Subject: full-size working mock-up of a rolling dessert stand

Hello,

We sell desserts at events and want a rolling stand with a counter, storage and a hopper for dry sprinkles. Before we pay for a service version, we need one full-size mock-up to try with real sellers. All of it is worked by hand or foot. We need one this year, for indoor halls and dry paving.

The seller sits at it. The counter may be 800 mm high at most, with knee room 550 mm high and 280 mm deep. Nothing he uses while serving may be more than 700 mm from his edge. Customers stand round the rest. The stand must pass a 1.2 m gate, stay under 1.2 m high so that he sees over it, and weigh no more than 8 kg empty.

It carries 5 kg of wares on the counter, 1 kg at the edge above his knees, and 1 kg of stock on a shelf behind doors. A customer may lean a hand on the far side, 50 mm inside the edge, with 100 N. It must not tip.

The hopper takes 3.5 kg of sprinkles, at about 0.9 kg a litre. He lets out a spoonful or a cupful, and the stand must not roll away as he does. At closing time the whole hopper has to empty into something he can carry off. He also needs a place for at least 1.5 litres of waste.

Three of our tumblers stand within reach. They are 130 mm tall, 75.6 mm across the foot and 80 mm across at 55 mm above it.

A small display-model workshop will build it: two people, working by hand, with no money for moulds or dies. Materials and bought parts should stay under 300 euros.

Regards

---

**What the seat, the gate and the hand ask for**

The worst loads are 100 N at 450 mm from the centre on the far side, 10 N near the seller's edge, 50 N over the counter, 35 N in the hopper, the same 35 N in whatever catches it, and 10 N of stock. On an empty stand of about 7.4 kg, tipping matters more than strength.

**Decisions**

1. **A round counter, 1,000 mm across and 720 mm high.** The hopper stands in the middle, within the seller's reach and visible to everyone. A square of the same width would put its corners 707 mm out, where a leaning hand has far more leverage.

2. **A round cabinet with an open bay, not a pedestal.**
   - A pedestal gives more knee room. With four casters on a 300 mm radius, though, the front wheels can touch the ground only 188 mm out, and the hand tips the stand at 72 × 188 / 262 = 52 N.
   - I wrap a wall round 242 degrees and leave the rest open. The bulkhead behind the knees stands 328 mm from the edge, and 620 mm is clear below the rim.

3. **Thin solid card, ribbed.**
   - The price and the ban on tooling point to flat sheet, cut by laser, scored, folded and glued. Plywood throughout would cost more, and it cannot be folded into flaps.
   - A plain 6 mm card counter weighs 3.0 kg and brings the stand to about 8.5 kg, even without the steel bar of decision 4. A 2 mm counter weighs 1.0 kg, or about 1.8 kg with its rim and ribs.
   - Ten ribs carry it. The long and side ribs, 40 and 30 mm deep, run unbroken over the bay in slots of the 55 mm ribs. Their end flaps are glued to the rim.

4. **Casters as far out as the wall hides them.**
   - The front pair stands on radius 434 at ±35 degrees, the bay pair at x -209, y ±397. With 24 mm of trail, the front wheels touch at x 331 at worst. The caster beam has to fit between the bolts, which keeps the front pair from going farther out.
   - The centre of mass is at about x 67, so the hand tips the stand at 72 × 264 / 119 = 160 N.
   - The flanks are weaker, and people lean on the very edge too. With the bay pair at y ±360, the front pair on radius 430 and no added weight, about 80 N there tips the stand. From where they stand, the casters alone allow about 94 N. So a 0.43 kg steel bar lies at the foot of the bulkhead, toward the flank away from the doors, because doors and shelves weigh down the other one.
   - The line between two wheels then passes 307 mm from the middle at worst, with the centre of mass 25 mm toward it, and the edge of the flank takes 72 × 282 / 193 = 105 N.
   - With hopper and tub both full, wares, stock and the hand, the front pair carries about 205 N, some 110 N on the worse caster. Each is rated at 40 kg.
   - Bolts would crush card, so 6 mm plywood pads take them. A plywood beam spreads the load of the caster below the doorway to two upright panels, and a card gusset stands over the other front caster.

5. **Brakes for a seated person.** The bay casters have pedals that do not swivel and point into the bay, so a toe finds them however the wheels trail.

6. **Panels that divide the cabinet and prop the counter.** A spine and a side, 60 degrees apart, enclose three compartments. Their risers reach the counter's underside between radii 300 and 450, so the leaning hand bears on the end of the spine's riser.

7. **Doors on cloth tabs.**
   - Each door is 1.5 mm card, 170 mm high and 50 degrees wide. Cloth bears more folds than card.
   - A land under each tab closes the slit to 0.4 mm, so the lower tab cannot buckle.
   - Such a door droops, so its lower edge rises 6 mm over its outer half. A magnet keeps it shut while rolling.

8. **A hopper that narrows before the gate.**
   - The cone's neck is about 105 mm wide inside. A gate across it would need that much stroke, in a stand only 119 mm wide at the top. A funnel reduces the outlet to 22 mm, which 30 mm of stroke opens fully.
   - Hopper and funnel together hold 4.3 litres.

9. **A printed gate, pulled in line with its spring.**
   - The throat plate, guide, keeper and blade are one-off shapes with running fits, so they are printed in PETG.
   - The spring gives about 0.128 N/mm: 14 mm × 0.128 = 1.8 N shut and 44 mm × 0.128 = 5.6 N open. The hand needs about 6 N.
   - Bay wheels with 37 N on them and a friction of 0.6 hold F = 0.6 × (37 - 1.37 F), or 12 N. The 1.37 is the knob's height over the wheelbase.

10. **A tray below the outlet.** Sprinkles fall through a 170 mm hole into a 4.5 litre tub, which holds a whole hopper. It slides out through the top door with about 35 N × 0.4 = 14 N. Without the tub, a seat on the tray holds a tumbler.

11. **A scoop for the cupful.**
   - A 130 mm tumbler does not pass the 70 mm windows, and the tray comes out on the far side. A 120 ml scoop, 31 mm high, goes in through a window as the spoon does. It fills a 650 ml tumbler on the counter in five or six goes.
   - Its handle lies on the window's sill, which puts its rim 34 mm above the counter. The gate's arm hangs down to 46 mm, so it passes 12 mm above a level scoop.
   - Between servings the scoop hangs by its lip in the spare cup hole.

**Making it**

- Flat card (counter, floor, bulkhead, spine, side, gusset, shelves, runners, bracket, tray, cradle, rings, covers): laser. Tenons are chamfered, and slots have 0.2 mm of play.
- Folded card (ribs, shelf beams, ledges, tabs, pulls, door stop): laser, score, fold. The inside radius is one thickness.
- Round card (wall, rim halves and splices, sill band, doors): laser and roll. The tub screen is rolled and folded.
- Cones: laser, then curl along 36 to 54 soft creases. Tape closes the seams.
- Plywood pads and beam: laser, with the pads' bolt holes drilled.
- Gate: filament printing. The stem's seat is drilled to 10.1 mm.
- Spring: coiled from 0.7 mm stainless wire. Stem: sawn 10 mm acrylic rod. Hinge tabs: laser-cut cloth.
- Bought: casters, M5 × 16 bolts with washers and lock nuts, gate screws, magnets, steel washers as strikers, ball knob, white tape, tub, waste pot, scoop, and a 25 × 10 mm steel bar cut to 220 mm.
- There is no motor, sensor, cable or hose.

**Putting it together**

1. Glue the pads under the floor and bolt on the casters.
2. Stand the bulkhead, caster beam, spine, side and gusset on the floor. Side and spine straddle the beam's ends and hold them down. Glue the steel bar to the floor and the foot of the bulkhead.
3. Add the shelves with their supports, the tub screen, the door stop and the sill band.
4. Lower the wall on dry until its notches seat on four lugs. Glue its tabs through the open top, the doorways and two hand holes in the floor, then cover those holes.
5. Build the counter with its ribs aside and lower it in plain view. Close the rim halves round it from both sides.
6. Build the dispenser and glue it over its centring ring.
7. Slide in the tray, hang the doors, and add the cups, the waste pot and the scoop.

For washing, the gate comes out by four screws, reached through the top door and the drop hole. The waste pot lifts out by two finger holes.

**Check against the brief**

- Counter height: 720 mm of the 800 mm allowed. Met.
- Knee room: 620 mm high, and 323 mm deep at the floor's edge, where 550 and 280 mm are asked. Met.
- Reach: 632 mm to the far side of the ball, fully pulled, with 700 mm as the limit, so met for a spoonful, and for a cupful by the scoop. Only a tumbler filled on the tray comes out on the far side.
- Overall: 1,051 mm high, and 1,030 mm wide over the door pulls, both under 1,200 mm. Met.
- Mass: my own aim is 7.4 kg, which is what the pieces add up to. That is only 0.6 kg under the 8 kg limit and hangs on the card's real density, so it isn't shown yet: a sheet of each thickness has to be weighed before cutting, and the finished stand after. At 6 kg, about 85 N on the edge of a flank would tip the stand.
- Leaning hand: 50 mm inside the edge it tips at 160 N in front, and at 72 × 282 / 143 = 142 N on the flanks, against a hand of 100 N. Met. On the very edge it tips at about 112 N in front and 105 N on the flanks, which is a thin margin and hangs on the stand's real weight.
- Load above the knees: 10 N, 30 mm inside the edge; it tips at 64 N. Met as to tipping.
- Strength under wares, stock, hand and the load above the knees: to be tested at full load before sellers use the stand. I expect a 50 N hand to sink the counter by up to 4 mm at its softest place.
- Hopper: 4.3 l × 0.9 = 3.9 kg, for a load of 3.5 kg. Met. The tub holds all of it, but a heap has to be levelled before it passes the doorway, whose upper edge is 16 mm above the tub.
- Spoonful: met, through 70 mm windows. Cupful: met, in five or six scoopfuls poured into the tumbler on the counter. Whether sellers put up with so many goes is to be tried.
- Staying put while serving: 11 to 13 N held, depending on how the wheels trail, against 6 N needed. To be tested on the real paving.
- Waste: 1.8 litres below the finger holes; at least 1.5 are needed. Met.
- Tumblers: three 80 mm holes, in which they stand 75 mm proud. Met.
- Price: not costed, so the 300 euros are an open point. Materials and bought parts have to be priced before anything is ordered. Card, laser cutting, hand gluing and only four prints serve it.

Weak spots of the mock-up:

- The card hopper and funnel cannot be washed. They need a washable lining, which isn't in the model yet, unless the buyer confirms that nobody eats the trial sprinkles.
- The stand must stay dry.
- The ball is on the far side of the dispenser, so the seller reaches round it and draws the gate open away from himself.
- The doors face away from the seller, so he gets up to restock. If the buyer counts that as serving, it breaks the 700 mm reach, and the doors have to move.
- A door's free end may hang about 5 mm low as it swings.
- Whatever drops through the spare cup hole while the scoop is out lands in a closed room and stays there. A catch cup that lifts out through that hole has to be added under it.

design.py (build123d, millimetres) builds the pieces and their assembly, and ends with product, the parts list, where each made piece names the folder of its shop programs. Its other words: bodies: what moves as one, the first standing still; joins: how the copies of a body hold; joints: a tree, each at 0 in the pose drawn; after: joints that move first; holds_by: the pair that keeps a setting, or hand, or load; stops: copies that meet at the end of a range; followers: pushed along until they touch; rolls: how it runs on the floor; springs: their two ends; order: each copy with the way it comes from, and how far; show: about six seconds of the product at work; comes_out: pulls right out; along: threaded on before the wire is fixed; prop: only held or worked on; flexes: a piece that bends as the hinge; slings: cloth or cord fast to two bodies; in_place: wound, tied or threaded where it sits; carries: the load of its use; yearly: how many are made in a year; spec: the ratings, loads, sizes and flows of such a product. Part 1 of 2:

FILE: design.py
"""Full-size board mock-up of a rolling dessert stand. All its axes are moved by hand or foot."""

from math import acos, cos, degrees, hypot, radians, sin, sqrt, tan

from build123d import *
from build123d.topology import SkipClean


STOUT, BOARD, LIGHT, SKIN = 2, 1.5, 1, 0.5
GLUE, PLAY = 0.1, 0.2
TENON_LEAD, SLOT_LEAD = 0.7, 3  # lead-ins
TAPE_W, TAPE_T, TAPE_GAP = 18, 0.3, 0.05

# Counter; angles run from +x, and the bay opens toward -x
COUNTER_R, COUNTER_H, RIM_H = 500, 720, 100
RIM_SEAM, RIM_ARC = -152, 179.9
CUP_HOLE_D, CUP_CIRCLE_R, CUP_STEP = 80, 320, 29
SPARE_HOLE_AT, WASTE_HOLE_AT, WASTE_HOLE_D = (-97, -204), (-93, 326), 150
DROP_HOLE_D = 170
SPLICE_W, SPLICE_H, SPLICE_DROP = 80, 40, 75
RIM_Z, UNDER_Z, RIM_IN = COUNTER_H - RIM_H, COUNTER_H - STOUT, COUNTER_R - BOARD - GLUE
CUP_PLACES = [(CUP_CIRCLE_R * cos(radians(a)), CUP_CIRCLE_R * sin(radians(a))) for a in (180 - CUP_STEP, 180, 180 + CUP_STEP)]
RIM_TAPES = [(-118, 92, 86, 13), (-102.5, 12, 32, -3), (-88, 43, 33, 0), (-76.5, 38, 29, -4), (-63, 36, 26, 2)]  # angle, above and below the rim's edge, lean
TAPE_BRIDGE = 8
EDGE_TAPE_H, RIM_EDGE_TAPE, WALL_EDGE_TAPE = 5, -125, -93  # tape ends at the lower edges, and their angles

# Ribs as (distance from the axis, thickness, depth): the shallow ones run along x, and lie in slots of the deep ones
RIB_H, RIB_FLAP = 55, 20
LONG_RIB, SIDE_RIB = (100, STOUT, 40), (247, BOARD, 30)
STUB_RIB, CROSS_RIB, MID_RIB, BAY_RIB = ((offset, BOARD, RIB_H) for offset in (0, 100, 235, 370))

# Waste liner: a lift-out pot that hangs by its lip just under the counter's face
LINER_FOOT_D, LINER_MOUTH_D, LINER_H, LINER_WALL, LINER_LIP = 120, 141, 180, 0.6, 4
LINER_GRIP_D, LINER_GRIP_DROP, LINER_RING_D, LINER_SEAT_D = 22, 25, 174, 142

# Wall and doors
WALL_Z, WALL_START = 50, -122
WALL_END, WALL_LAP = 120, 20  # the wall's far end, and how far it tucks into the rim
LUG_H, NOTCH_W, NOTCH_MOUTH = 10, 2.6, 6  # lugs of the core set the wall's height and angle, behind the rim
WALL_R, WALL_TOP = COUNTER_R - BOARD - PLAY, RIM_Z + WALL_LAP
WALL_IN = WALL_R - BOARD
CORE_R = WALL_IN - GLUE
HINGE_ANGLE, DOOR_ARC, DOOR_H, DOOR_Z, DOOR_PITCH = -55, 50, 170, 68, 190
DOOR_GAP, HINGE_SLIT = 2, 4
DOOR_EASE, DOOR_EASE_ARC = 6, 25  # a door of solid card droops, so its lower edge rises toward the free end to clear the rail
HINGE_GAP = 0.4  # under each tab the door's edge all but meets the wall, so that the cloth has no free length to buckle
DOOR_SWING, DOOR_CLEAR = 175, 100  # folded back along the wall; open enough for the tub
HINGE_W, HINGE_H, HINGE_T, HINGE_LEVELS = 28, 26, 0.5, (50, 132)
PULL_ANGLE, PULL_H, PULL_OUT, PULL_BAR, PULL_ROUND, PULL_PITCH, PULL_POST = -8, 150, 32, 8, 3, 88, 26
STOP_W, STOP_LAP, STOP_LIP, CATCH_INSET = 66, 34, 20, 9
MAGNET_D, MAGNET_H = 10, 2
DOOR_END = HINGE_ANGLE + DOOR_ARC
OPENING_START = HINGE_ANGLE - degrees(HINGE_GAP / 2 / WALL_R)
OPENING_ARC = DOOR_END + degrees(DOOR_GAP / WALL_R) - OPENING_START
DOOR_LEVELS = [DOOR_Z + k * DOOR_PITCH for k in range(3)]
DOOR_MIDDLES = [z + DOOR_H / 2 for z in DOOR_LEVELS]

# Casters: 50 mm wheel, 60 x 60 plate with M5 holes on a 48 mm square
CASTER_H, CASTER_PLATE, CASTER_PITCH, CASTER_SHEET, CASTER_TRAIL = 70, 60, 48, 2, 24
WHEEL_D, WHEEL_W, AXLE_D, FORK_GAP, RACE_D, RACE_H, KINGPIN_D, CROWN_T = 50, 18, 6, 22, 38, 4, 8, 3
BAY_CASTER, FRONT_CASTER_R, FRONT_CASTER_ANGLE = (-209, 397), 434, 35
PAD_T, PAD_W, CORNER_PAD_LAP, BOLT_L, BOLT_HOLE_D, HEAD_HOLE_D = 6, 68, 15, 16, 5.5, 12
CASTER_BEAM_X, CASTER_BEAM_H, CASTER_BEAM_END, CASTER_BEAM_TIP = 420, 30, 16, 8

# Brakes: the pedal is hinged in the caster's plate and does not swivel; it presses the shoe down through the hollow kingpin
BRAKE_RACE_H, BRAKE_PIVOT, BRAKE_PIN_D, BRAKE_SWING, BRAKE_REACH = 8, (14, 65.5), 3, 7, 76
LEVER_W, TREAD_W, TREAD_L, PLUNGER_D, PLUNGER_TIP, SHOE_L, SHOE_T = 10, 30, 40, 4, 1, 30, 2.5
LEVER_Z = CASTER_H - 2 * CASTER_SHEET
SHOE_LIFT = (BRAKE_PIVOT[0] + PLUNGER_TIP / 2) * tan(radians(BRAKE_SWING))

# Core of the cabinet
FLOOR_Z = CASTER_H + PAD_T
FLOOR_TOP = FLOOR_Z + BOARD
BULKHEAD_X, FLOOR_EDGE_X = -170, -177
BALLAST, BALLAST_Y = (25, 220, 10), 197.5  # a steel bar at the bulkhead's foot, between two tabs, against a hand on the counter's edge
SIDE_ANGLE, SIDE_START, GUSSET = 60, 1.5, 150
RISER_R, PROP_START, PROP_END = 226, 300, 450
TENON = 40
BULKHEAD_TENONS, SPINE_TENONS, SIDE_TENONS, GUSSET_TENON = (-250, -130, 130, 250), (-120, 150, 380), (120, 320), 370
SPINE_SHELF_TENONS, SIDE_SHELF_TENONS = (-60, 190), (190,)
SPINE_WINDOW, SPINE_WINDOW_AT = (110, 280), (-88, 260)
HAND_HOLE_MARGIN, HAND_HOLE_ROUND, COVER_LAP = 35, 25, 10  # a hand hole reaches the tabs in each closed room, and is covered last
NEAR_ROOM, FAR_ROOM = (-1, SIDE_ANGLE), (1, FRONT_CASTER_ANGLE + 5)  # the side of the spine, and the angle at which the room's floor begins
SHELF_LAP = 12
SHELF_LEVELS = [z - DOOR_GAP - BOARD for z in DOOR_LEVELS[1:]]
TAB_W, TAB_LEG = 25, 15
LEDGE_L, LEDGE_MID = 380, 250
BEAM_X, BEAM_H, BEAM_FLAP, BEAM_FOLD = 400, 35, 25, 90 - SIDE_ANGLE / 2
BEAM_L = 2 * (BEAM_X * tan(radians(SIDE_ANGLE / 2)) - BOARD / 2 / cos(radians(SIDE_ANGLE / 2)))
RUNNER_START, RUNNER_TIP, BRACKET, BRACKET_TENON = 10, 12, 100, 60
SILL_H, SILL_START, SILL_ARC = 25, -54, 56
SILL_NOTCH, SILL_NOTCH_ANGLE = (PAD_W + LIGHT, 2 * (PAD_T + GLUE)), -FRONT_CASTER_ANGLE - SILL_START

# A tray brings the tub, or a cup in its place, from the top door to under the outlet; the tub holds a whole hopper
TUB_FOOT_D, TUB_MOUTH_D, TUB_H, TUB_WALL, TUB_LIP, TUB_RECESS_D, TUB_RECESS_H, TUB_TRAVEL = 185, 208, 155, 0.8, 4, 110, 4, 620
SCREEN_R, SCREEN_FLAP, SCREEN_TAB_X = 112, 25, 100
TRAY_PLAY, TRAY_L, TRAY_NECK, TRAY_HEAD, TRAY_PULL_X = 0.5, 490, 44, (60, 120), 455
CRADLE_T, CRADLE_W, CRADLE_SPINE, CUP_SEAT_D, SEAT_PLAY = 3, 10, 18, 96, 1
PLATFORM_TOP, TUB_WAY = SHELF_LEVELS[1] + BOARD, -SIDE_ANGLE / 2
TUB_Z, SCREEN_TOP = PLATFORM_TOP + BOARD, UNDER_Z - RIB_H
SCREEN_H = SCREEN_TOP - PLATFORM_TOP
SCREEN_L = SCREEN_R / tan(radians(SIDE_ANGLE / 2)) - BOARD / 2 / sin(radians(SIDE_ANGLE / 2))
CUP_FOOT_D, CUP_H, CUP_SUNK, CUP_WALL = 75.6, 130, 55, 0.4

# Scoop: it passes the stand's windows, and hangs by its lip in the spare cup hole
SCOOP_FOOT_D, SCOOP_MOUTH_D, SCOOP_H, SCOOP_WALL, SCOOP_LIP, SCOOP_HANDLE, SCOOP_ANGLE = 72, 78, 28, 1.5, 4, (115, 16), -135

# Cones as (foot radius, top radius, height): the stand by its inner face, hopper and funnel by their outer ones
STAND, HOPPER = (104, 57.5, 116), (54, 112.5, 212)
FUNNEL_FOOT_R, FUNNEL_H, FUNNEL_SEAM, FUNNEL_TAPE = 14.5, 52, 40, (10, 44)
FUNNEL = (FUNNEL_FOOT_R, HOPPER[0] + (HOPPER[1] - HOPPER[0]) * FUNNEL_H / HOPPER[2] - BOARD - PLAY, FUNNEL_H)
STAND_SEAM, HOPPER_SEAM, SEAM_ARC = 125, -142, 0.2
WINDOW_ARC, WINDOW_SILL, WINDOW_HEAD, WINDOW_MIDDLES = 80, 30, 100, (0, 120, 240)
CROSS_TAPES = [(154, -168, 62), (131, -166, 65), (108, -173, 45), (59, -152, 26), (21, -112, 28)]  # height, start, arc
CROSS_TAPE_H, NECK_TAPE_DOWN, NECK_TAPE_UP, NECK_BRIDGE = 17, 15, 12, 2
LIP_TAPE_ANGLE, LEG_TAPE_ANGLE, LEG_TAPE = -99, -179, (22, 46)
CONE_GAP = 0.1

# Gate for dry sprinkles: a clear plastic slide, guided by its forked tail in the neck and by its stem in an eye
# A topping runs onto a spoon held through a window, a full portion into the scoop in several goes, or into a cup on the tray.
THROAT_D, THROAT_T, OUTLET_D, GATE_TRAVEL = 120, 2, 22, 30
SOCKET_H, SOCKET_T, FUNNEL_SEAT_H, SKIRT_H = 7, 1.6, 4, 14
PLY_T, KEEPER_R, KEEPER_W, SLOT_W = 3, 56, 64, 24
SCREW_XS, SCREW_Y, SCREW_D, SCREW_L, SCREW_HOLE_D, PILOT_D, BOSS_D, BOSS_H = (-30, 30), 26, 2.9, 13, 3.4, 2.3, 7.5, 6
BLADE_T, BLADE_W, BLADE_TAIL, BLADE_LAP, BLADE_ROUND, BLADE_PLAY = 2.6, 36, -48, 4, 3, 0.8
ARM_X, ARM_T, ARM_W = 16, 7, 18
CHEEK_T, CHEEK_H, CHEEK_KNEE, POST_TOP_X, POST_KNEE = 3, 9, 25, 54, 30
EYE_X, EYE_L, EYE_H, EYE_PLAY = 61, 4, 24, 0.5
SPRING_D, SPRING_WIRE, SPRING_COILS, SPRING_FREE, SPRING_PLAY = 11.8, 0.7, 12, 59, 1
SPRING_L, POST_X = EYE_X - ARM_X, ARM_X + GATE_TRAVEL
THROAT_Z = STAND[2] + STOUT * (STAND[0] - STAND[1]) / STAND[2]  # it lies on the gate guide, level with the lip of the stand's top edge
THROAT_TOP = THROAT_Z + THROAT_T
GUIDE_Z = THROAT_Z - PLY_T
KEEPER_Z = GUIDE_Z - PLY_T
BLADE_Z = GUIDE_Z + GLUE

# Handle: a green rod with a ball on its end
HANDLE_Z, KNOB_D, KNOB_FLAT, KNOB_DEPTH, STEM_D, NOSE_X = 55, 40, 17, 15, 10, -3
STEM_SEAT_D = STEM_D + GLUE  # in the blade's arm, drilled to size after printing
KNOB_X = EYE_X + EYE_L
STEM_L = KNOB_X + KNOB_DEPTH - NOSE_X

# Washers as (bore, outside, thickness), nuts as (thread, across flats, height, nylon collar)
WASHER_M4, WASHER_M5, LOCK_NUT_M5 = (4.3, 9, 0.8), (5.3, 10, 1), (5, 8, 4.7, 1.5)

LOW = (Align.CENTER, Align.CENTER, Align.MIN)


def polar(r, angle, z=0):
    return Vector(r * cos(radians(angle)), r * sin(radians(angle)), z)


def arc(length, r):
    """The angle that a length takes up on a radius."""
    return degrees(length / r)


def half_chord(r, offset):
    return sqrt(r * r - offset * offset)


def flap_fold(offset, flap, r):
    """The fold that lays a flap against a round wall, at the end of a panel that stands so far off the axis."""
    return degrees(acos(offset / r)) + arc(flap / 2, r)


def meridian(angle):
    """The upright plane through the axis: x is the radius, y the height."""
    return Plane(origin=(0, 0, 0), x_dir=polar(1, angle), z_dir=polar(1, angle - 90))


def facing(r, angle, z=0):
    """The plane that touches a round face: z points outward and y up."""
    return Plane(origin=polar(r, angle, z), x_dir=polar(1, angle + 90), z_dir=polar(1, angle))


def box_from(x0, x1, y0, y1):
    return [(x0, y0), (x1, y0), (x1, y1), (x0, y1)]


def slant(cone):
    return hypot(cone[1] - cone[0], cone[2])


def cone_radius(cone, z):
    return cone[0] + (cone[1] - cone[0]) * z / cone[2]


def on_cone(cone, z, out=0):
    """Radius and height of the point that stands off a cone's face, square to it, from height z."""
    return cone_radius(cone, z) + out * cone[2] / slant(cone), z - out * (cone[1] - cone[0]) / slant(cone)


def cone_section(cone, z0, z1, inner, outer):
    return [on_cone(cone, z0, inner), on_cone(cone, z0, outer), on_cone(cone, z1, outer), on_cone(cone, z1, inner)]


def revolved(points, sweep=360, start=0):
    """A section of (radius, height) points, swept about z."""
    with BuildPart() as part:
        with BuildSketch(meridian(start)):
            Polygon(*points, align=None)
        revolve(axis=Axis.Z, revolution_arc=sweep)
    return part.part


def angle_section(leg_a, leg_b, thickness, fold):
    """A folded strip's section: the heel at the origin, leg a along x; the inside radius is one thickness."""
    way, normal = polar(1, 180 - fold), polar(1, 90 - fold)
    inner_heel = Vector(thickness * tan(radians(fold / 2)), thickness)
    with BuildSketch() as section:
        Polygon(Vector(0, 0), Vector(leg_a, 0), Vector(leg_a, thickness), inner_heel, way * leg_b + normal * thickness, way * leg_b, align=None)
        fillet(section.vertices().sort_by_distance(inner_heel)[0], thickness)
        fillet(section.vertices().sort_by_distance((0, 0, 0))[0], 2 * thickness)
    return section.sketch


def tenons(places, z, way):
    """Chamfered tenons, one board deep, that point up (1) or down (-1) from an edge at height z."""
    with BuildSketch() as tenon:
        Rectangle(TENON, BOARD, align=(Align.CENTER, Align.MIN))
        chamfer(tenon.vertices().group_by(Axis.Y)[-1], TENON_LEAD)
    with BuildSketch() as row:
        with Locations(*[(x, z) for x in places]):
            add(tenon.sketch, rotation=90 - 90 * way)
    return row.sketch


def edge_slots(places, edge):
    """Slots with flared mouths in the edge at that height; places: (x, thickness of what crosses there, depth)."""
    with BuildSketch() as row:
        for x, thickness, depth in places:
            with Locations((x, edge)):
                Rectangle(thickness + PLAY, 2 * depth + PLAY)
                RegularPolygon(SLOT_LEAD, 4)
    return row.sketch


def flanged(ends, folds, flap, height, thickness, crossings):
    """A web along x that hangs from y = 0, with slots in its upper edge and a flap folded toward +z at each end."""
    half = (ends[1] - ends[0]) / 2
    with BuildPart() as part:
        with BuildSketch(Plane.XZ):
            with Locations((-ends[1], 0)):
                add(angle_section(half, flap, thickness, folds[1]))
            mirror(about=Plane.YZ, mode=Mode.REPLACE)
            with Locations((ends[0], 0)):
                add(angle_section(half, flap, thickness, folds[0]))
        extrude(amount=height, dir=(0, -1, 0))
        if crossings:
            extrude(edge_slots(crossings, 0), amount=thickness, mode=Mode.SUBTRACT)
    return part.part


def slots(places, angle, origin=(0, 0)):
    """Slots for tenons along a line."""
    with BuildSketch() as row:
        with Locations(*[Vector(origin) + polar(r, angle) for r in places]):
            Rectangle(TENON + PLAY, BOARD + PLAY, rotation=angle)
    return row.sketch


def stop_heel():
    """Where the door stop's fold stands, seen from above."""
    return polar(half_chord(WALL_IN - TAPE_GAP, STOP_W - STOP_LAP), DOOR_END) - polar(STOP_LAP, DOOR_END + 90)


def shelf_sector():
    """The room between the spine, the side and the wall, notched for the door stop."""
    apex = polar((BOARD / 2 + GLUE) / sin(radians(SIDE_ANGLE / 2)), TUB_WAY)
    inside, end, tip = BOARD + GLUE, STOP_W + PLAY, STOP_LIP + PLAY
    with BuildSketch() as sector:
        Polygon(apex, apex + polar(2 * CORE_R, -SIDE_ANGLE), apex + polar(2 * CORE_R, 0), align=None)
        Circle(CORE_R - PLAY, mode=Mode.INTERSECT)
        with Locations(Location(stop_heel(), DOOR_END + 90)):
            Polygon((-GLUE, -STOUT), (end, -STOUT), (end, inside), (inside + STOUT, inside), (inside, inside + STOUT), (inside, tip), (-GLUE, tip), align=None, mode=Mode.SUBTRACT)
    return sector.sketch


BAY_CASTERS = [Pos(BAY_CASTER[0], side * BAY_CASTER[1]) for side in (-1, 1)]
FRONT_CASTERS = [Pos(polar(FRONT_CASTER_R, side * FRONT_CASTER_ANGLE)) for side in (-1, 1)]
BAY_PLATES = [place * Rot(0, 0, side * 90) for place, side in zip(BAY_CASTERS, (-1, 1))]  # their pedals point across the open bay
FRONT_PLATES = [place * Rot(0, 0, side * FRONT_CASTER_ANGLE) for place, side in zip(FRONT_CASTERS, (-1, 1))]
BOLT_CORNERS = [Pos(x * CASTER_PITCH / 2, y * CASTER_PITCH / 2) for x in (-1, 1) for y in (-1, 1)]
SWIVELS = BAY_CASTERS + FRONT_CASTERS
BOLTS = [plate * place for plate in BAY_PLATES + FRONT_PLATES for place in BOLT_CORNERS]
SHALLOW_RIBS = [(side * offset, thickness, depth) for offset, thickness, depth in (LONG_RIB, SIDE_RIB) for side in (-1, 1)]
NOTCH_ANGLES = [0, -SIDE_ANGLE, *[side * degrees(acos((BULKHEAD_X - BOARD / 2) / (WALL_IN + BOARD / 2))) for side in (-1, 1)]]
NOTCH = [(-NOTCH_MOUTH / 2, 0), (-NOTCH_W / 2, -LUG_H / 2), (-NOTCH_W / 2, -LUG_H), (NOTCH_W / 2, -LUG_H), (NOTCH_W / 2, -LUG_H / 2), (NOTCH_MOUTH / 2, 0)]
SPLAY_FOLD = flap_fold(-BULKHEAD_X, TAB_LEG, CORE_R)
SHELF_BEAM = ((-BEAM_L / 2, BEAM_L / 2), (BEAM_FOLD, BEAM_FOLD), BEAM_FLAP, BEAM_H, STOUT, [(0, BOARD, BEAM_H / 2)])
SCREWS = [(x, side * SCREW_Y) for x in SCREW_XS for side in (-1, 1)]


# ---- Counter

def make_counter():
    """It lies on the rim's upper edge all round, and on a grid of ribs."""
    with BuildPart() as part:
        with BuildSketch():
            Circle(COUNTER_R)
            Circle(DROP_HOLE_D / 2, mode=Mode.SUBTRACT)
            with Locations(*CUP_PLACES, SPARE_HOLE_AT):
                Circle(CUP_HOLE_D / 2, mode=Mode.SUBTRACT)
            with Locations(WASTE_HOLE_AT):
                Circle(WASTE_HOLE_D / 2, mode=Mode.SUBTRACT)
        extrude(amount=STOUT)
    return part.part


def make_rim_half():
    return revolved(box_from(COUNTER_R - BOARD, COUNTER_R, 0, UNDER_Z - RIM_Z), RIM_ARC, -RIM_ARC / 2)


def make_rim_splice():
    sweep = arc(SPLICE_W, RIM_IN)
    return revolved(box_from(RIM_IN - BOARD, RIM_IN, 0, SPLICE_H), sweep, -sweep / 2)


def rib_web(offset, thickness, depth):
    """Ends, folds and slots of a rib on a chord of the rim, to which its flaps are glued. The stub starts at a long rib."""
    back = offset + thickness / 2
    reach, fold = half_chord(RIM_IN, back), flap_fold(back, RIB_FLAP, RIM_IN)
    start, first_fold = (-reach, fold) if offset else (LONG_RIB[0] + LONG_RIB[1] / 2, 90)
    return (start, reach), (first_fold, fold), RIB_FLAP, depth, thickness, [row for row in SHALLOW_RIBS if depth == RIB_H and row[0] > start]


def make_long_rib():  # runs unbroken from the wall over the bulkhead to the free rim
    return flanged(*rib_web(*LONG_RIB))


def make_side_rib():
    return flanged(*rib_web(*SIDE_RIB))


def make_stub_rib():
    return flanged(*rib_web(*STUB_RIB))


def make_cross_rib():
    return flanged(*rib_web(*CROSS_RIB))


def make_mid_rib():
    return flanged(*rib_web(*MID_RIB))


def make_bay_rib():  # one crosses the bay, and one lies opposite
    return flanged(*rib_web(*BAY_RIB))


def make_liner_ring():  # a ledge under the waste hole; its flats lie against the bulkhead and a side rib
    x, y = WASTE_HOLE_AT
    with BuildPart() as part:
        with BuildSketch():
            Circle(LINER_RING_D / 2)
            Polygon(*box_from(BULKHEAD_X + PLAY - x, LINER_RING_D, SIDE_RIB[0] + BOARD / 2 + GLUE - y, LINER_RING_D), align=None, mode=Mode.INTERSECT)
            Circle(LINER_SEAT_D / 2, mode=Mode.SUBTRACT)
        extrude(amount=STOUT)
    return part.part


def make_edge_tape():
    """The end of a white tape that shows at a lower edge."""
    sweep = arc(TAPE_W, COUNTER_R)
    return revolved(box_from(COUNTER_R + TAPE_GAP, COUNTER_R + TAPE_GAP + TAPE_T, 0, EDGE_TAPE_H), sweep, -sweep / 2)


def make_rim_tape(above, below, lean):
    """White tape from the rim, over its lower edge, onto the wall."""
    path = [(COUNTER_R, above), (COUNTER_R, 0), (WALL_R, -TAPE_BRIDGE), (WALL_R, -below)]
    half = TAPE_W / 2
    with BuildPart() as part:
        with BuildSketch(meridian(-5)):
            Polygon(*[(r + TAPE_GAP, z) for r, z in path], *[(r + TAPE_GAP + TAPE_T, z) for r, z in path[::-1]], align=None)
        revolve(axis=Axis.Z, revolution_arc=10)
        with BuildSketch(Plane.YZ):
            Polygon((-half, RIM_H), (-half, 0), (lean - half, -below - 1), (lean + half, -below - 1), (half, 0), (half, RIM_H), align=None)
        extrude(amount=2 * COUNTER_R, mode=Mode.INTERSECT)
    return part.part


# ---- Wall and doors

def make_wall():
    """One strip: the plain front panel, the rails round the three doorways, and the far panel."""
    panel = [WALL_Z, WALL_TOP]
    rails = [WALL_Z, *[z + way * (DOOR_H / 2 + DOOR_GAP) for z in DOOR_MIDDLES for way in (-1, 1)], WALL_TOP]
    angles = [WALL_START, OPENING_START, OPENING_START + OPENING_ARC, WALL_END]
    with SkipClean(), BuildPart() as part:
        for start, end, levels in zip(angles, angles[1:], (panel, rails, panel)):
            with BuildSketch(meridian(start)):
                for low, high in zip(levels[::2], levels[1::2]):
                    Polygon(*box_from(WALL_IN, WALL_R, low, high), align=None)
            revolve(axis=Axis.Z, revolution_arc=end - start)
        with BuildSketch(*[facing(WALL_R, angle, WALL_TOP) for angle in NOTCH_ANGLES]):
            Polygon(*NOTCH, align=None)
        extrude(amount=2 * BOARD, both=True, mode=Mode.SUBTRACT)
    return part.part


def make_door():
    """Its hinge edge is cut back to a slit, but for a land under each tab; its lower edge is eased toward the free end."""
    start, edge = arc(HINGE_GAP / 2, WALL_R), arc(HINGE_SLIT - HINGE_GAP / 2, WALL_R)
    half = WALL_R * sin(radians(DOOR_EASE_ARC / 2))
    with BuildPart() as part:
        with BuildSketch(meridian(edge)):
            Polygon(*box_from(WALL_IN, WALL_R, 0, DOOR_H), align=None)
        revolve(axis=Axis.Z, revolution_arc=DOOR_ARC - edge)
        with BuildSketch(meridian(start)):
            with Locations(*[(WALL_IN + BOARD / 2, z) for z in HINGE_LEVELS]):
                Rectangle(BOARD, HINGE_H)
        revolve(axis=Axis.Z, revolution_arc=edge - start)
        with BuildSketch(facing(WALL_R, DOOR_ARC - DOOR_EASE_ARC / 2)):
            Polygon((-half, 0), (3 * half, 0), (3 * half, 2 * DOOR_EASE), align=None)
        extrude(amount=half, both=True, mode=Mode.SUBTRACT)
    return part.part


def make_hinge_tab():
    sweep = arc(HINGE_W, WALL_R)
    return revolved(box_from(WALL_R + TAPE_GAP, WALL_R + TAPE_GAP + HINGE_T, -HINGE_H / 2, HINGE_H / 2), sweep, -sweep / 2)


def make_pull_half():
    """A bar on two posts, whose feet are folded over and glued to the door; two halves stand back to back."""
    with BuildPart() as part:
        with BuildSketch(*[Plane.XZ.offset(side * PULL_PITCH / 2) for side in (-1, 1)]):
            add(angle_section(TAB_LEG, PULL_OUT, STOUT, 90))
        extrude(amount=PULL_POST / 2, both=True)
        with BuildSketch(Plane.YZ):
            with Locations((0, PULL_OUT - PULL_BAR / 2)):
                RectangleRounded(PULL_H, PULL_BAR, PULL_ROUND)
        extrude(amount=STOUT)
    return part.part


def make_door_stop():  # an angle behind the jamb, from the floor through both shelves; the three magnets lie flush in it
    with BuildPart() as part:
        with BuildSketch(Plane.XZ.offset(FLOOR_TOP)):
            add(angle_section(STOP_W, STOP_LIP, BOARD, 90))
        extrude(amount=WALL_TOP - FLOOR_TOP)
        with Locations(*[(STOP_LAP - CATCH_INSET, -z, BOARD) for z in DOOR_MIDDLES]):
            Hole((MAGNET_D + GLUE) / 2)
    return part.part


def make_sill_band():  # doubles the narrow sill under the bottom door, and is notched for a caster's pad
    with BuildPart() as part:
        with BuildSketch(meridian(0)):
            Polygon(*box_from(CORE_R - BOARD, CORE_R, -SILL_H, 0), align=None)
        revolve(axis=Axis.Z, revolution_arc=SILL_ARC)
        with BuildSketch(facing(CORE_R, SILL_NOTCH_ANGLE)):
            Rectangle(*SILL_NOTCH)
        extrude(amount=PAD_T, both=True, mode=Mode.SUBTRACT)
    return part.part


# ---- Core of the cabinet

def hand_hole(side, angle, lap=0):
    """The floor of a closed room, less a margin along the spine, the bulkhead, the wall and the panel at that angle."""
    margin = HAND_HOLE_MARGIN - lap
    apex = polar(margin / cos(radians(angle / 2)), side * (90 + angle / 2))
    rear = Vector(BULKHEAD_X + margin, apex.Y)
    corners = [apex, apex + polar(2 * CORE_R, side * angle), rear + polar(2 * CORE_R, side * 90), rear]
    with BuildSketch() as hole:
        Polygon(*corners[::side], align=None)
        Circle(CORE_R - margin, mode=Mode.INTERSECT)
        fillet(hole.vertices(), HAND_HOLE_ROUND + lap)
    return hole.sketch


def make_floor():
    with BuildPart() as part:
        with BuildSketch():
            Circle(CORE_R)
            Polygon(*box_from(FLOOR_EDGE_X, COUNTER_R, -COUNTER_R, COUNTER_R), align=None, mode=Mode.INTERSECT)
            add(slots(BULKHEAD_TENONS, 90, (BULKHEAD_X - BOARD / 2, 0)), mode=Mode.SUBTRACT)
            add(slots(SPINE_TENONS, 0), mode=Mode.SUBTRACT)
            add(slots(SIDE_TENONS, -SIDE_ANGLE), mode=Mode.SUBTRACT)
            add(slots([GUSSET_TENON], FRONT_CASTER_ANGLE), mode=Mode.SUBTRACT)
            with Locations(*[plate * place for plate in FRONT_PLATES for place in BOLT_CORNERS]):
                Circle(HEAD_HOLE_D / 2, mode=Mode.SUBTRACT)
            add([hand_hole(*NEAR_ROOM), hand_hole(*FAR_ROOM)], mode=Mode.SUBTRACT)
        extrude(amount=BOARD)
    return part.part


def make_near_cover():
    with BuildPart() as part:
        extrude(hand_hole(*NEAR_ROOM, COVER_LAP), amount=SKIN)
    return part.part


def make_far_cover():
    with BuildPart() as part:
        extrude(hand_hole(*FAR_ROOM, COVER_LAP), amount=SKIN)
    return part.part


def make_bulkhead():
    half, lug = (half_chord(r, BULKHEAD_X - BOARD) for r in (CORE_R, WALL_R))
    with BuildPart() as part:
        with BuildSketch():
            Polygon(*box_from(-half, half, FLOOR_TOP, UNDER_Z), align=None)
            Polygon(*box_from(-lug, lug, WALL_TOP - LUG_H, WALL_TOP), align=None)
            add(tenons(BULKHEAD_TENONS, FLOOR_TOP, -1))
            add(edge_slots(SHALLOW_RIBS, UNDER_Z), mode=Mode.SUBTRACT)
        extrude(amount=BOARD)
    return part.part


def partition_outline(start, floor_tenons, shelf_tenons):
    """Low under the upper shelf, where the tub passes, with a riser that props ribs and counter; its foot straddles the caster beam."""
    slope = radians(SIDE_ANGLE / 2)
    with BuildSketch() as outline:
        Polygon((start, FLOOR_TOP), (CORE_R, FLOOR_TOP), (CORE_R, WALL_TOP - LUG_H), (WALL_R, WALL_TOP - LUG_H), (WALL_R, WALL_TOP), (PROP_END, WALL_TOP),
                (PROP_END, UNDER_Z), (PROP_START, UNDER_Z), (PROP_START, SCREEN_TOP), (RISER_R, SCREEN_TOP), (RISER_R, SHELF_LEVELS[1]), (start, SHELF_LEVELS[1]), align=None)
        add(tenons(floor_tenons, FLOOR_TOP, -1))
        add(tenons(shelf_tenons, SHELF_LEVELS[1], 1))
        with Locations((CASTER_BEAM_X / cos(slope), FLOOR_TOP)):
            Rectangle(PAD_T / cos(slope) + BOARD * tan(slope) + PLAY, 2 * CASTER_BEAM_END, mode=Mode.SUBTRACT)
    return outline.sketch


def make_spine():
    with BuildPart() as part:
        with BuildSketch():
            add(partition_outline(BULKHEAD_X, SPINE_TENONS, SPINE_SHELF_TENONS))
            add(edge_slots([BAY_RIB], UNDER_Z), mode=Mode.SUBTRACT)
            with Locations(SPINE_WINDOW_AT):
                RectangleRounded(*SPINE_WINDOW, 30, mode=Mode.SUBTRACT)
        extrude(amount=BOARD)
    return part.part


def make_side():
    with BuildPart() as part:
        extrude(partition_outline(SIDE_START, SIDE_TENONS, SIDE_SHELF_TENONS), amount=BOARD)
    return part.part


def make_gusset():
    """Stands over the far front caster."""
    foot, top = CORE_R - GUSSET, FLOOR_TOP + GUSSET
    with BuildPart() as part:
        with BuildSketch():
            Polygon((foot, FLOOR_TOP), (CORE_R, FLOOR_TOP), (CORE_R, top), (CORE_R - TAB_W, top), (foot, FLOOR_TOP + TAB_W), align=None)
            add(tenons([GUSSET_TENON], FLOOR_TOP, -1))
        extrude(amount=BOARD)
    return part.part


def make_caster_beam():
    """Stands on the floor behind the bottom door, over the near front caster; the side and the spine hold its ends down."""
    span = CASTER_BEAM_X * tan(radians(SIDE_ANGLE / 2))
    with BuildPart() as part:
        with BuildSketch():
            Polygon((0, 0), (span + CASTER_BEAM_TIP, 0), (span + CASTER_BEAM_TIP, CASTER_BEAM_END), (span - CASTER_BEAM_TIP, CASTER_BEAM_END),
                    (span / 3, CASTER_BEAM_H), (0, CASTER_BEAM_H), align=None)
            mirror(about=Plane.YZ)
        extrude(amount=PAD_T, dir=(0, 0, 1))
    return part.part


def make_lower_shelf():
    with BuildPart() as part:
        extrude(shelf_sector(), amount=BOARD)
    return part.part


def make_upper_shelf():
    platform = SCREEN_R + LIGHT + TAB_LEG
    with BuildPart() as part:
        with BuildSketch():
            add(shelf_sector())
            Circle(platform)
            Polygon(*box_from(0, SCREEN_L - SHELF_LAP, -platform, platform), align=None, rotation=TUB_WAY)
            with PolarLocations(0, 2, start_angle=-SIDE_ANGLE, angular_range=2 * SIDE_ANGLE):
                Rectangle(RISER_R - PLAY, 2 * SHELF_LAP, align=(Align.MIN, Align.CENTER))
            add(slots(SPINE_SHELF_TENONS, 0), mode=Mode.SUBTRACT)
            add(slots(SIDE_SHELF_TENONS, -SIDE_ANGLE), mode=Mode.SUBTRACT)
            add(slots([BRACKET_TENON], 90), mode=Mode.SUBTRACT)
        extrude(amount=BOARD)
    return part.part


def make_shelf_beam():
    """Spans from the side to the spine under a shelf's front, on a flap at each end."""
    return flanged(*SHELF_BEAM)


def make_shelf_runner():
    """Halved over the beam, it carries the middle of the shelf; its tip hides behind the rail between two doors."""
    with BuildPart() as part:
        with BuildSketch():
            Polygon((RUNNER_START, 0), (RUNNER_START, -BEAM_H), (BEAM_X + BEAM_FLAP, -BEAM_H), (CORE_R - PLAY, -RUNNER_TIP), (CORE_R - PLAY, 0), align=None)
            add(edge_slots([(BEAM_X + STOUT / 2, STOUT, BEAM_H / 2)], -BEAM_H), mode=Mode.SUBTRACT)
        extrude(amount=BOARD)
    return part.part


def make_bracket():
    """Props the half of the tub's platform that overhangs the spine."""
    with BuildPart() as part:
        with BuildSketch():
            Polygon((BOARD / 2, 0), (BOARD / 2, -BRACKET), (TAB_W, -BRACKET), (BRACKET, -TAB_LEG), (BRACKET, 0), align=None)
            add(tenons([BRACKET_TENON], 0, 1))
        extrude(amount=BOARD)
    return part.part


def make_tub_screen():
    """Walls the top compartment in from riser to riser, props the ribs round the drop hole, and guides and stops the tray."""
    with BuildPart() as part:
        with BuildSketch():
            with Locations((SCREEN_L, -SCREEN_R)):
                add(angle_section(SCREEN_L, SCREEN_FLAP, LIGHT, SIDE_ANGLE / 2), rotation=180)
            mirror(about=Plane.XZ)
        extrude(amount=SCREEN_H, dir=(0, 0, 1))
        with BuildSketch(meridian(90)):
            Polygon(*box_from(SCREEN_R, SCREEN_R + LIGHT, 0, SCREEN_H), align=None)
        revolve(axis=Axis.Z, revolution_arc=180)
    return part.part


def make_tub_tray():
    """Slides flat on the upper shelf; its tongue brings a pull up to the door."""
    with BuildPart() as part:
        with BuildSketch():
            Circle(SCREEN_R - TRAY_PLAY)
            Rectangle(TRAY_L, TRAY_NECK, align=(Align.MIN, Align.CENTER))
            with Locations((TRAY_L, 0)):
                RectangleRounded(*TRAY_HEAD, SHELF_LAP, align=(Align.MAX, Align.CENTER))
        extrude(amount=BOARD)
    return part.part


def make_tub_cradle():
    """A ring round the tub's foot, with a spine that stiffens the tray's tongue."""
    seat = TUB_FOOT_D / 2 + SEAT_PLAY
    with BuildPart() as part:
        with BuildSketch():
            Circle(seat + CRADLE_W)
            Rectangle(TRAY_L - SHELF_LAP, CRADLE_SPINE, align=(Align.MIN, Align.CENTER))
            Circle(seat, mode=Mode.SUBTRACT)
        extrude(amount=CRADLE_T)
    return part.part


def make_cup_seat():
    """Holds a cup under the outlet; the tub's raised floor clears it."""
    return make_washer(CUP_FOOT_D + 2 * SEAT_PLAY, CUP_SEAT_D, CRADLE_T)


def folded_strip(length, fold):
    with BuildPart() as part:
        with BuildSketch(Plane.XZ):
            add(angle_section(TAB_LEG, TAB_LEG, LIGHT, fold))
        extrude(amount=length / 2, both=True)
    return part.part


def make_angle_tab():
    return folded_strip(TAB_W, 90)


def make_splay_tab():
    return folded_strip(TAB_W, SPLAY_FOLD)


def make_shelf_ledge():
    return folded_strip(LEDGE_L, 90)


def make_corner_pad():
    """Carries a bay caster under the corner of bulkhead and wall; turned over, it fits the other corner."""
    x, y = BAY_CASTER
    with BuildPart() as part:
        with BuildSketch():
            Polygon(*box_from(-PAD_W / 2, BULKHEAD_X + CORNER_PAD_LAP - x, -PAD_W / 2, 2 * PAD_W), align=None)
            with Locations((-x, -y)):
                Circle(CORE_R, mode=Mode.INTERSECT)
            with Locations(*BOLT_CORNERS):
                Circle(BOLT_HOLE_D / 2, mode=Mode.SUBTRACT)
        extrude(amount=PAD_T)
    return part.part


def make_front_pad():
    """Carries a front caster under the gusset or the caster beam, and reaches out to the wall."""
    with BuildPart() as part:
        with BuildSketch():
            Polygon(*box_from(-PAD_W / 2, 2 * PAD_W, -PAD_W / 2, PAD_W / 2), align=None)
            with Locations((-FRONT_CASTER_R, 0)):
                Circle(CORE_R, mode=Mode.INTERSECT)
            with Locations(*BOLT_CORNERS):
                Circle(BOLT_HOLE_D / 2, mode=Mode.SUBTRACT)
        extrude(amount=PAD_T)
    return part.part


# ---- Dispenser

def make_stand():
    """Its seam lies at angle 0, through the rear window."""
    with BuildPart() as part:
        with BuildSketch(meridian(SEAM_ARC)):
            Polygon(*cone_section(STAND, 0, STAND[2], 0, STOUT), align=None)
        revolve(axis=Axis.Z, revolution_arc=360 - 2 * SEAM_ARC)
        for middle in WINDOW_MIDDLES:
            with BuildSketch(meridian(middle - WINDOW_ARC / 2)):
                Polygon(*cone_section(STAND, WINDOW_SILL, WINDOW_HEAD, -STOUT, 2 * STOUT), align=None)
            revolve(axis=Axis.Z, revolution_arc=WINDOW_ARC, mode=Mode.SUBTRACT)
        for middle in WINDOW_MIDDLES[1:]:  # the band over each window is slit so that it curls; the gate guide's skirt closes it
            with BuildSketch(meridian(middle - SEAM_ARC)):
                Polygon(*cone_section(STAND, WINDOW_SILL + STOUT, STAND[2] + STOUT, -STOUT, 2 * STOUT), align=None)
            revolve(axis=Axis.Z, revolution_arc=2 * SEAM_ARC, mode=Mode.SUBTRACT)
    return part.part


def make_hopper():  # the three cones are curled by 36 to 54 soft creases, and drawn smooth
    return revolved(cone_section(HOPPER, 0, HOPPER[2], -BOARD, 0), 360 - 2 * SEAM_ARC, SEAM_ARC)


def make_funnel():  # leads the hopper's load to the outlet
    return revolved(cone_section(FUNNEL, 0, FUNNEL[2], -LIGHT, 0), 360 - 2 * SEAM_ARC, SEAM_ARC)


def make_stand_ring():  # centres the stand's foot over the drop hole
    with BuildPart() as part:
        with BuildSketch():
            Circle(cone_radius(STAND, STOUT) - PLAY)
            Circle(DROP_HOLE_D / 2, mode=Mode.SUBTRACT)
        extrude(amount=STOUT)
    return part.part


def make_seam_tape(cone, z0, z1, out, crossed=()):
    """White tape along a cone's seam; it rides over the tapes that cross it."""
    steps = [(z + way * (CROSS_TAPE_H / 2 + ramp), out + TAPE_T * (ramp < 1)) for z in crossed for way in (-1, 1) for ramp in (PLAY, 2)]
    path = sorted([(z0, out), (z1, out), *steps])
    with BuildPart() as part:
        with BuildSketch(meridian(-30)):
            Polygon(*[on_cone(cone, z, off) for z, off in path], *[on_cone(cone, z, off + TAPE_T) for z, off in path[::-1]], align=None)
        revolve(axis=Axis.Z, revolution_arc=60)
        Box(2 * COUNTER_R, TAPE_W, 2 * COUNTER_R, mode=Mode.INTERSECT)
    return part.part


def make_cross_tape(z, sweep):
    return revolved(cone_section(HOPPER, z - CROSS_TAPE_H / 2, z + CROSS_TAPE_H / 2, CONE_GAP, CONE_GAP + TAPE_T), sweep)


def make_lip_tape():
    """The end of a white tape that shows at the hopper's mouth."""
    return make_seam_tape(HOPPER, HOPPER[2] - EDGE_TAPE_H, HOPPER[2], CONE_GAP)


def make_neck_tape():
    """Wound round the stand's top band, over the throat plate's edge and socket, and onto the hopper."""
    def face(out):
        off = CONE_GAP + out
        band = [on_cone(STAND, STAND[2] - down, STOUT + off) for down in (NECK_TAPE_DOWN, STOUT)]
        neck = [on_cone(HOPPER, SOCKET_H + off, SOCKET_T + off), *[on_cone(HOPPER, up, off) for up in (SOCKET_H + NECK_BRIDGE + out, NECK_TAPE_UP)]]
        return [*band, (THROAT_D / 2 + off, THROAT_TOP + off), *[(r, z + THROAT_TOP) for r, z in neck]]

    return revolved(face(0) + face(TAPE_T)[::-1])


def make_throat_plate():  # hopper and funnel are glued into its conical seats, and the gate's screws bite in its bosses
    seat = cone_radius(FUNNEL, FUNNEL_SEAT_H) + CONE_GAP
    with BuildPart() as part:
        with BuildSketch(Plane.XZ):
            Polygon((OUTLET_D / 2, -THROAT_T), (THROAT_D / 2, -THROAT_T), (THROAT_D / 2, 0), (OUTLET_D / 2 + THROAT_T, 0), align=None)
            Polygon((HOPPER[0] + CONE_GAP, 0), (HOPPER[0] + SOCKET_T, 0), on_cone(HOPPER, SOCKET_H, SOCKET_T), on_cone(HOPPER, SOCKET_H, CONE_GAP), align=None)
            Polygon((FUNNEL[0] + CONE_GAP, 0), (seat + LIGHT, 0), (seat + LIGHT, FUNNEL_SEAT_H), (seat, FUNNEL_SEAT_H), align=None)
        revolve(axis=Axis.Z)
        with Locations(*SCREWS):
            Cylinder(BOSS_D / 2, BOSS_H, align=LOW)
            Hole(PILOT_D / 2)
    return part.part


def make_gate_guide():  # its conical skirt is glued inside the stand's top band; the blade runs in its window, clear of both ends
    def r(z):
        return cone_radius(STAND, z) - CONE_GAP

    foot, half = THROAT_Z - SKIRT_H, (BLADE_W + BLADE_PLAY) / 2
    with BuildPart() as part:
        with BuildSketch(Plane.XZ):
            Polygon((0, GUIDE_Z), (r(GUIDE_Z) - SOCKET_T, GUIDE_Z), (r(foot) - SOCKET_T, foot), (r(foot), foot), (r(THROAT_Z), THROAT_Z), (0, THROAT_Z), align=None)
        revolve(axis=Axis.Z)
        with BuildSketch(Plane.XY.offset(GUIDE_Z)) as window:
            Polygon(*box_from(BLADE_TAIL - BLADE_LAP, POST_X + LIGHT, -half, half), align=None)
            fillet(window.vertices(), BLADE_ROUND)
            with Locations(*SCREWS):
                Circle(SCREW_HOLE_D / 2)
        extrude(amount=PLY_T, mode=Mode.SUBTRACT)
    return part.part


def make_gate_keeper():
    """Carries the blade's edges beside a slot that is open at the rear, so that crumbs fall through. Its post guides the stem, and stops the arm and the ball."""
    foot, top, outside = HANDLE_Z - EYE_H / 2, HANDLE_Z + EYE_H / 2, SLOT_W / 2 + CHEEK_T
    with BuildPart() as part:
        with BuildSketch(Plane.XY.offset(KEEPER_Z)):
            Polygon(*box_from(BLADE_TAIL, POST_TOP_X, -KEEPER_W / 2, KEEPER_W / 2), align=None)
            Circle(KEEPER_R, mode=Mode.INTERSECT)
            with Locations(*SCREWS):
                Circle(SCREW_HOLE_D / 2, mode=Mode.SUBTRACT)
        extrude(amount=PLY_T)
        with BuildSketch(Plane.XZ):
            Polygon((SCREW_XS[0], KEEPER_Z), (CHEEK_KNEE, KEEPER_Z - CHEEK_H), (POST_X, foot), (KNOB_X, foot), (KNOB_X, top),
                    (POST_TOP_X, top + POST_KNEE), (POST_TOP_X, KEEPER_Z), align=None)
        extrude(amount=outside, both=True)
        with BuildSketch():
            Polygon(*box_from(BLADE_TAIL, POST_X, -SLOT_W / 2, SLOT_W / 2), align=None)
        extrude(amount=GUIDE_Z, mode=Mode.SUBTRACT)
        for bore, end in ((SPRING_D + SPRING_PLAY, EYE_X), (STEM_D + EYE_PLAY, KNOB_X)):  # spring pocket and eye are teardrops, to print without support
            with BuildSketch(Plane.YZ.offset(POST_X)):
                with Locations((0, HANDLE_Z)):
                    Circle(bore / 2)
                    Rectangle(bore / 2, bore / 2, rotation=-135, align=Align.MIN)
            extrude(amount=end - POST_X, mode=Mode.SUBTRACT)
    return part.part


def make_gate_blade():  # the root of its fork cuts the stream off, and the stem is glued in its hanging arm
    root = -OUTLET_D / 2 - BLADE_LAP - SLOT_W / 2
    with BuildPart() as part:
        with BuildSketch(Plane.XY.offset(BLADE_Z)) as plate:
            Polygon(*box_from(BLADE_TAIL, ARM_X, -BLADE_W / 2, BLADE_W / 2), align=None)
            fillet(plate.vertices(), BLADE_ROUND)
            with Locations((root - SLOT_W, 0)):
                SlotCenterToCenter(2 * SLOT_W, SLOT_W, mode=Mode.SUBTRACT)
        extrude(amount=BLADE_T)
        with BuildSketch(Plane.YZ.offset(ARM_X - ARM_T)):
            Polygon(*box_from(-ARM_W / 2, ARM_W / 2, HANDLE_Z, BLADE_Z), align=None)
            with Locations((0, HANDLE_Z)):
                Circle(ARM_W / 2)
                Circle(STEM_SEAT_D / 2, mode=Mode.SUBTRACT)
        extrude(amount=ARM_T)
    return part.part


def make_gate_spring():  # it lies round the stem, in line with the pull, and presses the arm away from the post
    return make_washer(SPRING_D - 2 * SPRING_WIRE, SPRING_D, SPRING_L)


def make_stem():
    with BuildPart() as part:
        Cylinder(STEM_D / 2, STEM_L, align=LOW)
    return part.part


# ---- Bought parts

def make_knob():
    with BuildPart() as part:
        with Locations((0, 0, KNOB_FLAT)):
            Sphere(KNOB_D / 2)
        split(bisect_by=Plane.XY)
        Cylinder((STEM_D + GLUE) / 2, KNOB_DEPTH, align=LOW, mode=Mode.SUBTRACT)
    return part.part


def vessel(foot_d, mouth_d, height, wall, lip, floor=((0, 0),)):
    """floor: (radius, height) points of its underside, from the axis outward."""
    foot, mouth = foot_d / 2, mouth_d / 2
    return revolved([*floor, (foot, 0), (mouth, height), (mouth + lip, height), (mouth + lip, height + 2 * wall), (mouth - wall, height + 2 * wall),
                     (mouth - wall, height), (foot - wall, wall), *[(r, z + wall) for r, z in floor[::-1]]])


def make_cup():
    return vessel(CUP_FOOT_D, CUP_FOOT_D + (CUP_HOLE_D - CUP_FOOT_D) * CUP_H / CUP_SUNK, CUP_H, CUP_WALL, 1)


def make_tub():
    recess = TUB_RECESS_D / 2
    return vessel(TUB_FOOT_D, TUB_MOUTH_D, TUB_H, TUB_WALL, TUB_LIP, [(0, TUB_RECESS_H), (recess, TUB_RECESS_H), (recess + 3 * TUB_RECESS_H, 0)])


def make_scoop():  # its handle is level with its lip
    with BuildPart() as part:
        add(vessel(SCOOP_FOOT_D, SCOOP_MOUTH_D, SCOOP_H, SCOOP_WALL, SCOOP_LIP))
        with Locations((SCOOP_MOUTH_D / 2, 0, SCOOP_H)):
            Box(*SCOOP_HANDLE, 2 * SCOOP_WALL, align=(Align.MIN, Align.CENTER, Align.MIN))
    return part.part


def make_ballast_bar():
    with BuildPart() as part:
        Box(*BALLAST, align=LOW)
    return part.part


def make_waste_liner():  # it lifts out by two finger holes
    with BuildPart() as part:
        add(vessel(LINER_FOOT_D, LINER_MOUTH_D, LINER_H, LINER_WALL, LINER_LIP))
        with Locations(Plane.YZ * Pos(0, LINER_H - LINER_GRIP_DROP)):
            Hole(LINER_GRIP_D / 2)
    return part.part


def race_z(braked):
    return CASTER_H - CASTER_SHEET - (BRAKE_RACE_H if braked else RACE_H)

def make_caster_plate(braked):  # with its upper race and kingpin
    race, head = race_z(braked), race_z(braked) - CROWN_T - 2 * GLUE - CASTER_SHEET
    with BuildPart() as part:
        with Locations((0, 0, race)):
            Cylinder(RACE_D / 2, CASTER_H - race, align=LOW)
        with Locations((0, 0, head)):
            Cylinder(KINGPIN_D / 2, race - head, align=LOW)
            Cylinder(KINGPIN_D - 1, CASTER_SHEET, align=LOW)
        if braked:
            Hole(PLUNGER_D / 2 + GLUE)
            with Locations((0, 0, LEVER_Z - (BRAKE_PIVOT[0] + RACE_D / 2) * tan(radians(BRAKE_SWING)))):
                Box(RACE_D, LEVER_W + 2 * PLAY, BRAKE_RACE_H, align=LOW, mode=Mode.SUBTRACT)
            with Locations(Plane.XZ * Pos(BRAKE_PIVOT)):
                Cylinder(BRAKE_PIN_D / 2, 2 * LEVER_W)
        with BuildSketch(Plane.XY.offset(CASTER_H)):
            RectangleRounded(CASTER_PLATE, CASTER_PLATE, 6)
            with Locations(*BOLT_CORNERS):
                Circle(BOLT_HOLE_D / 2, mode=Mode.SUBTRACT)
        extrude(amount=-CASTER_SHEET)
    return part.part


def make_caster_fork(braked):  # with its riveted axle
    axle, outside, crown = (-CASTER_TRAIL, WHEEL_D / 2), FORK_GAP / 2 + CASTER_SHEET, race_z(braked) - GLUE - CROWN_T
    with BuildPart() as part:
        with BuildSketch(Plane.XY.offset(crown)):
            Circle(RACE_D / 2)
            Circle(KINGPIN_D / 2 + GLUE, mode=Mode.SUBTRACT)
        extrude(amount=CROWN_T)
        with BuildSketch(Plane.XZ.offset(FORK_GAP / 2), Plane.XZ.offset(-outside)):
            Polygon(Vector(-outside, crown), Vector(axle) + polar(7, 170), Vector(axle) + polar(7, -45), Vector(outside, crown - 4), Vector(outside, crown), align=None)
            with Locations(axle):
                Circle(7.5)
        extrude(amount=CASTER_SHEET)
        with BuildSketch(Plane.XZ):
            with Locations(axle):
                Circle(AXLE_D / 2)
        extrude(amount=outside + 1, both=True)
    return part.part


def make_caster_wheel():
    with BuildPart() as part:
        Cylinder(WHEEL_D / 2, WHEEL_W)
        fillet(part.edges().filter_by(GeomType.CIRCLE), 4)
        Cylinder(AXLE_D + 2, FORK_GAP - 2 * PLAY)
        Hole(AXLE_D / 2 + GLUE)
    return part.part


def make_brake_pedal():  # trodden down, it latches and locks wheel and swivel
    with BuildPart() as part:
        with BuildSketch(Plane.XY.offset(LEVER_Z)):
            Polygon(*box_from(-BRAKE_REACH, BRAKE_PIVOT[0], -LEVER_W / 2, LEVER_W / 2), align=None)
            with Locations((-BRAKE_REACH, 0)):
                RectangleRounded(TREAD_L, TREAD_W, 5, align=(Align.MIN, Align.CENTER))
        extrude(amount=CASTER_SHEET)
        with Locations(Plane.XZ * Pos(BRAKE_PIVOT)):
            Cylinder(CASTER_H - CASTER_SHEET - BRAKE_PIVOT[1] - GLUE, LEVER_W)
            Hole(BRAKE_PIN_D / 2 + GLUE / 2)
    return part.part


def make_brake_shoe():  # it swivels with the fork, and its plunger stays under the pedal
    sole, r = WHEEL_D + SHOE_LIFT, PLUNGER_D / 2
    with BuildPart() as part:
        with BuildSketch(Plane.XY.offset(sole)):
            Polygon(*box_from(-SHOE_L, PLUNGER_D, PLAY - FORK_GAP / 2, FORK_GAP / 2 - PLAY), align=None)
        extrude(amount=SHOE_T)
        add(revolved([(0, sole), (r, sole), (r, LEVER_Z - r), (PLUNGER_TIP / 2, LEVER_Z), (0, LEVER_Z)]))
    return part.part


def make_caster_bolt():  # ISO 7380 M5 x 16
    with BuildPart() as part:
        add(revolved([(0, -BOLT_L), (1.9, -BOLT_L), (2.5, 0.6 - BOLT_L), (2.5, 0), (4.75, 0), (4.75, 0.4), (4.3, 1.1), (3.3, 2.1), (1.9, 2.75), (0, 2.75)]))
        with BuildSketch(Plane.XY.offset(2.75)):
            RegularPolygon(1.5, 6, major_radius=False)
        extrude(amount=-2, mode=Mode.SUBTRACT)
    return part.part


def make_gate_screw():  # pan-head screw for plastics, 2.9 x 13
    return revolved([(0, -SCREW_L), (0.3, -SCREW_L), (SCREW_D / 2, 2.3 - SCREW_L), (SCREW_D / 2, 0), (2.75, 0), (2.75, 1.4), (1.8, 2.4), (0, 2.4)])


def make_nut(thread, flats, height, collar=0):
    with BuildPart() as part:
        with BuildSketch():
            RegularPolygon(flats / 2, 6, major_radius=False)
        extrude(amount=height)
        if collar:
            with Locations((0, 0, height)):
                Cone(0.47 * flats, 0.4 * flats, collar, align=LOW)
        Hole(thread / 2)
    return part.part


def make_washer(bore, outside, thickness):
    with BuildPart() as part:
        Cylinder(outside / 2, thickness, align=LOW)
        Hole(bore / 2)
    return part.part


def make_magnet():
    with BuildPart() as part:
        Cylinder(MAGNET_D / 2, MAGNET_H, align=LOW)
        chamfer(part.edges().filter_by(GeomType.CIRCLE), 0.15)
    return part.part


# ---- Places

UP, DOWN, AHEAD, BACK, LEFT = Vector(0, 0, 1), Vector(0, 0, -1), Vector(1, 0, 0), Vector(-1, 0, 0), Vector(0, 1, 0)
TURNED_OVER = Rot(180, 0, 0)


def turned(angle, z=0):
    return Pos(0, 0, z) * Rot(0, 0, angle)


def upright(angle, thickness, at=(0, 0, 0)):
    """A flat piece stood on edge along that angle, centred on its thickness."""
    return Pos(at) * Rot(0, 0, angle) * Pos(0, thickness / 2, 0) * Rot(90, 0, 0)


def corner(heel, leg_a, leg_b):
    return Plane(origin=heel, x_dir=leg_a, z_dir=leg_b).location


def radial(r, angle, z):
    return facing(r, angle, z).location


def rib_place(rib, angle):
    """Under the counter, square to that angle, with its flaps toward the axis."""
    return corner(polar(rib[0] + rib[1] / 2, angle, UNDER_Z), polar(1, angle - 90), -polar(1, angle))


def round_tab(r, angle, z, way):
    """A tab between a level panel and a round wall."""
    return corner(polar(half_chord(r, TAB_W / 2), angle, z), -polar(1, angle), way)


def panel_tab(angle, hand, r, z, way):
    """A tab on the left (1) or right (-1) face of a radial panel."""
    off = polar(1, angle + 90 * hand)
    return corner(polar(r, angle, z) + off * BOARD / 2, off, way)


def jamb_tab(angle, hand, z):
    return panel_tab(angle, hand, half_chord(WALL_IN - TAPE_GAP, TAB_LEG + BOARD / 2), z, -polar(1, angle))


# Ribs: name, sizes, the angles at which their copies stand, and where tabs tie them to the counter
RIBS = {"Long rib": (LONG_RIB, (-90, 90), (-300, 300)), "Side rib": (SIDE_RIB, (-90, 90), (300,)), "Stub rib": (STUB_RIB, (0, 180), ()),
        "Cross rib": (CROSS_RIB, (0,), (-350, 350)), "Mid rib": (MID_RIB, (0,), (0,)), "Bay rib": (BAY_RIB, (180, 0), (170,))}
RIB_PLACES = {name: [rib_place(rib, angle) for angle in angles] for name, (rib, angles, _) in RIBS.items()}

# Angle tabs by the step in which they are glued: place, and the two pieces that they join
PANELS = {"Spine-1": (0, 1), "Side-1": (-SIDE_ANGLE, -1), "Gusset-1": (FRONT_CASTER_ANGLE, 1)}
SHELVES = dict(zip(("Lower shelf-1", "Upper shelf-1"), SHELF_LEVELS))
TAB_LEVELS, GUSSET_TAB_LEVELS, FOOT_TAB_R, PAD_TAB_ANGLE = (160, 350, 540), (120, 205), 365, 115.5
RIM_TAB_ANGLES = [side * angle for angle in (53, 101, 124) for side in (-1, 1)]
ON_SHELF = turned(TUB_WAY, PLATFORM_TOP)
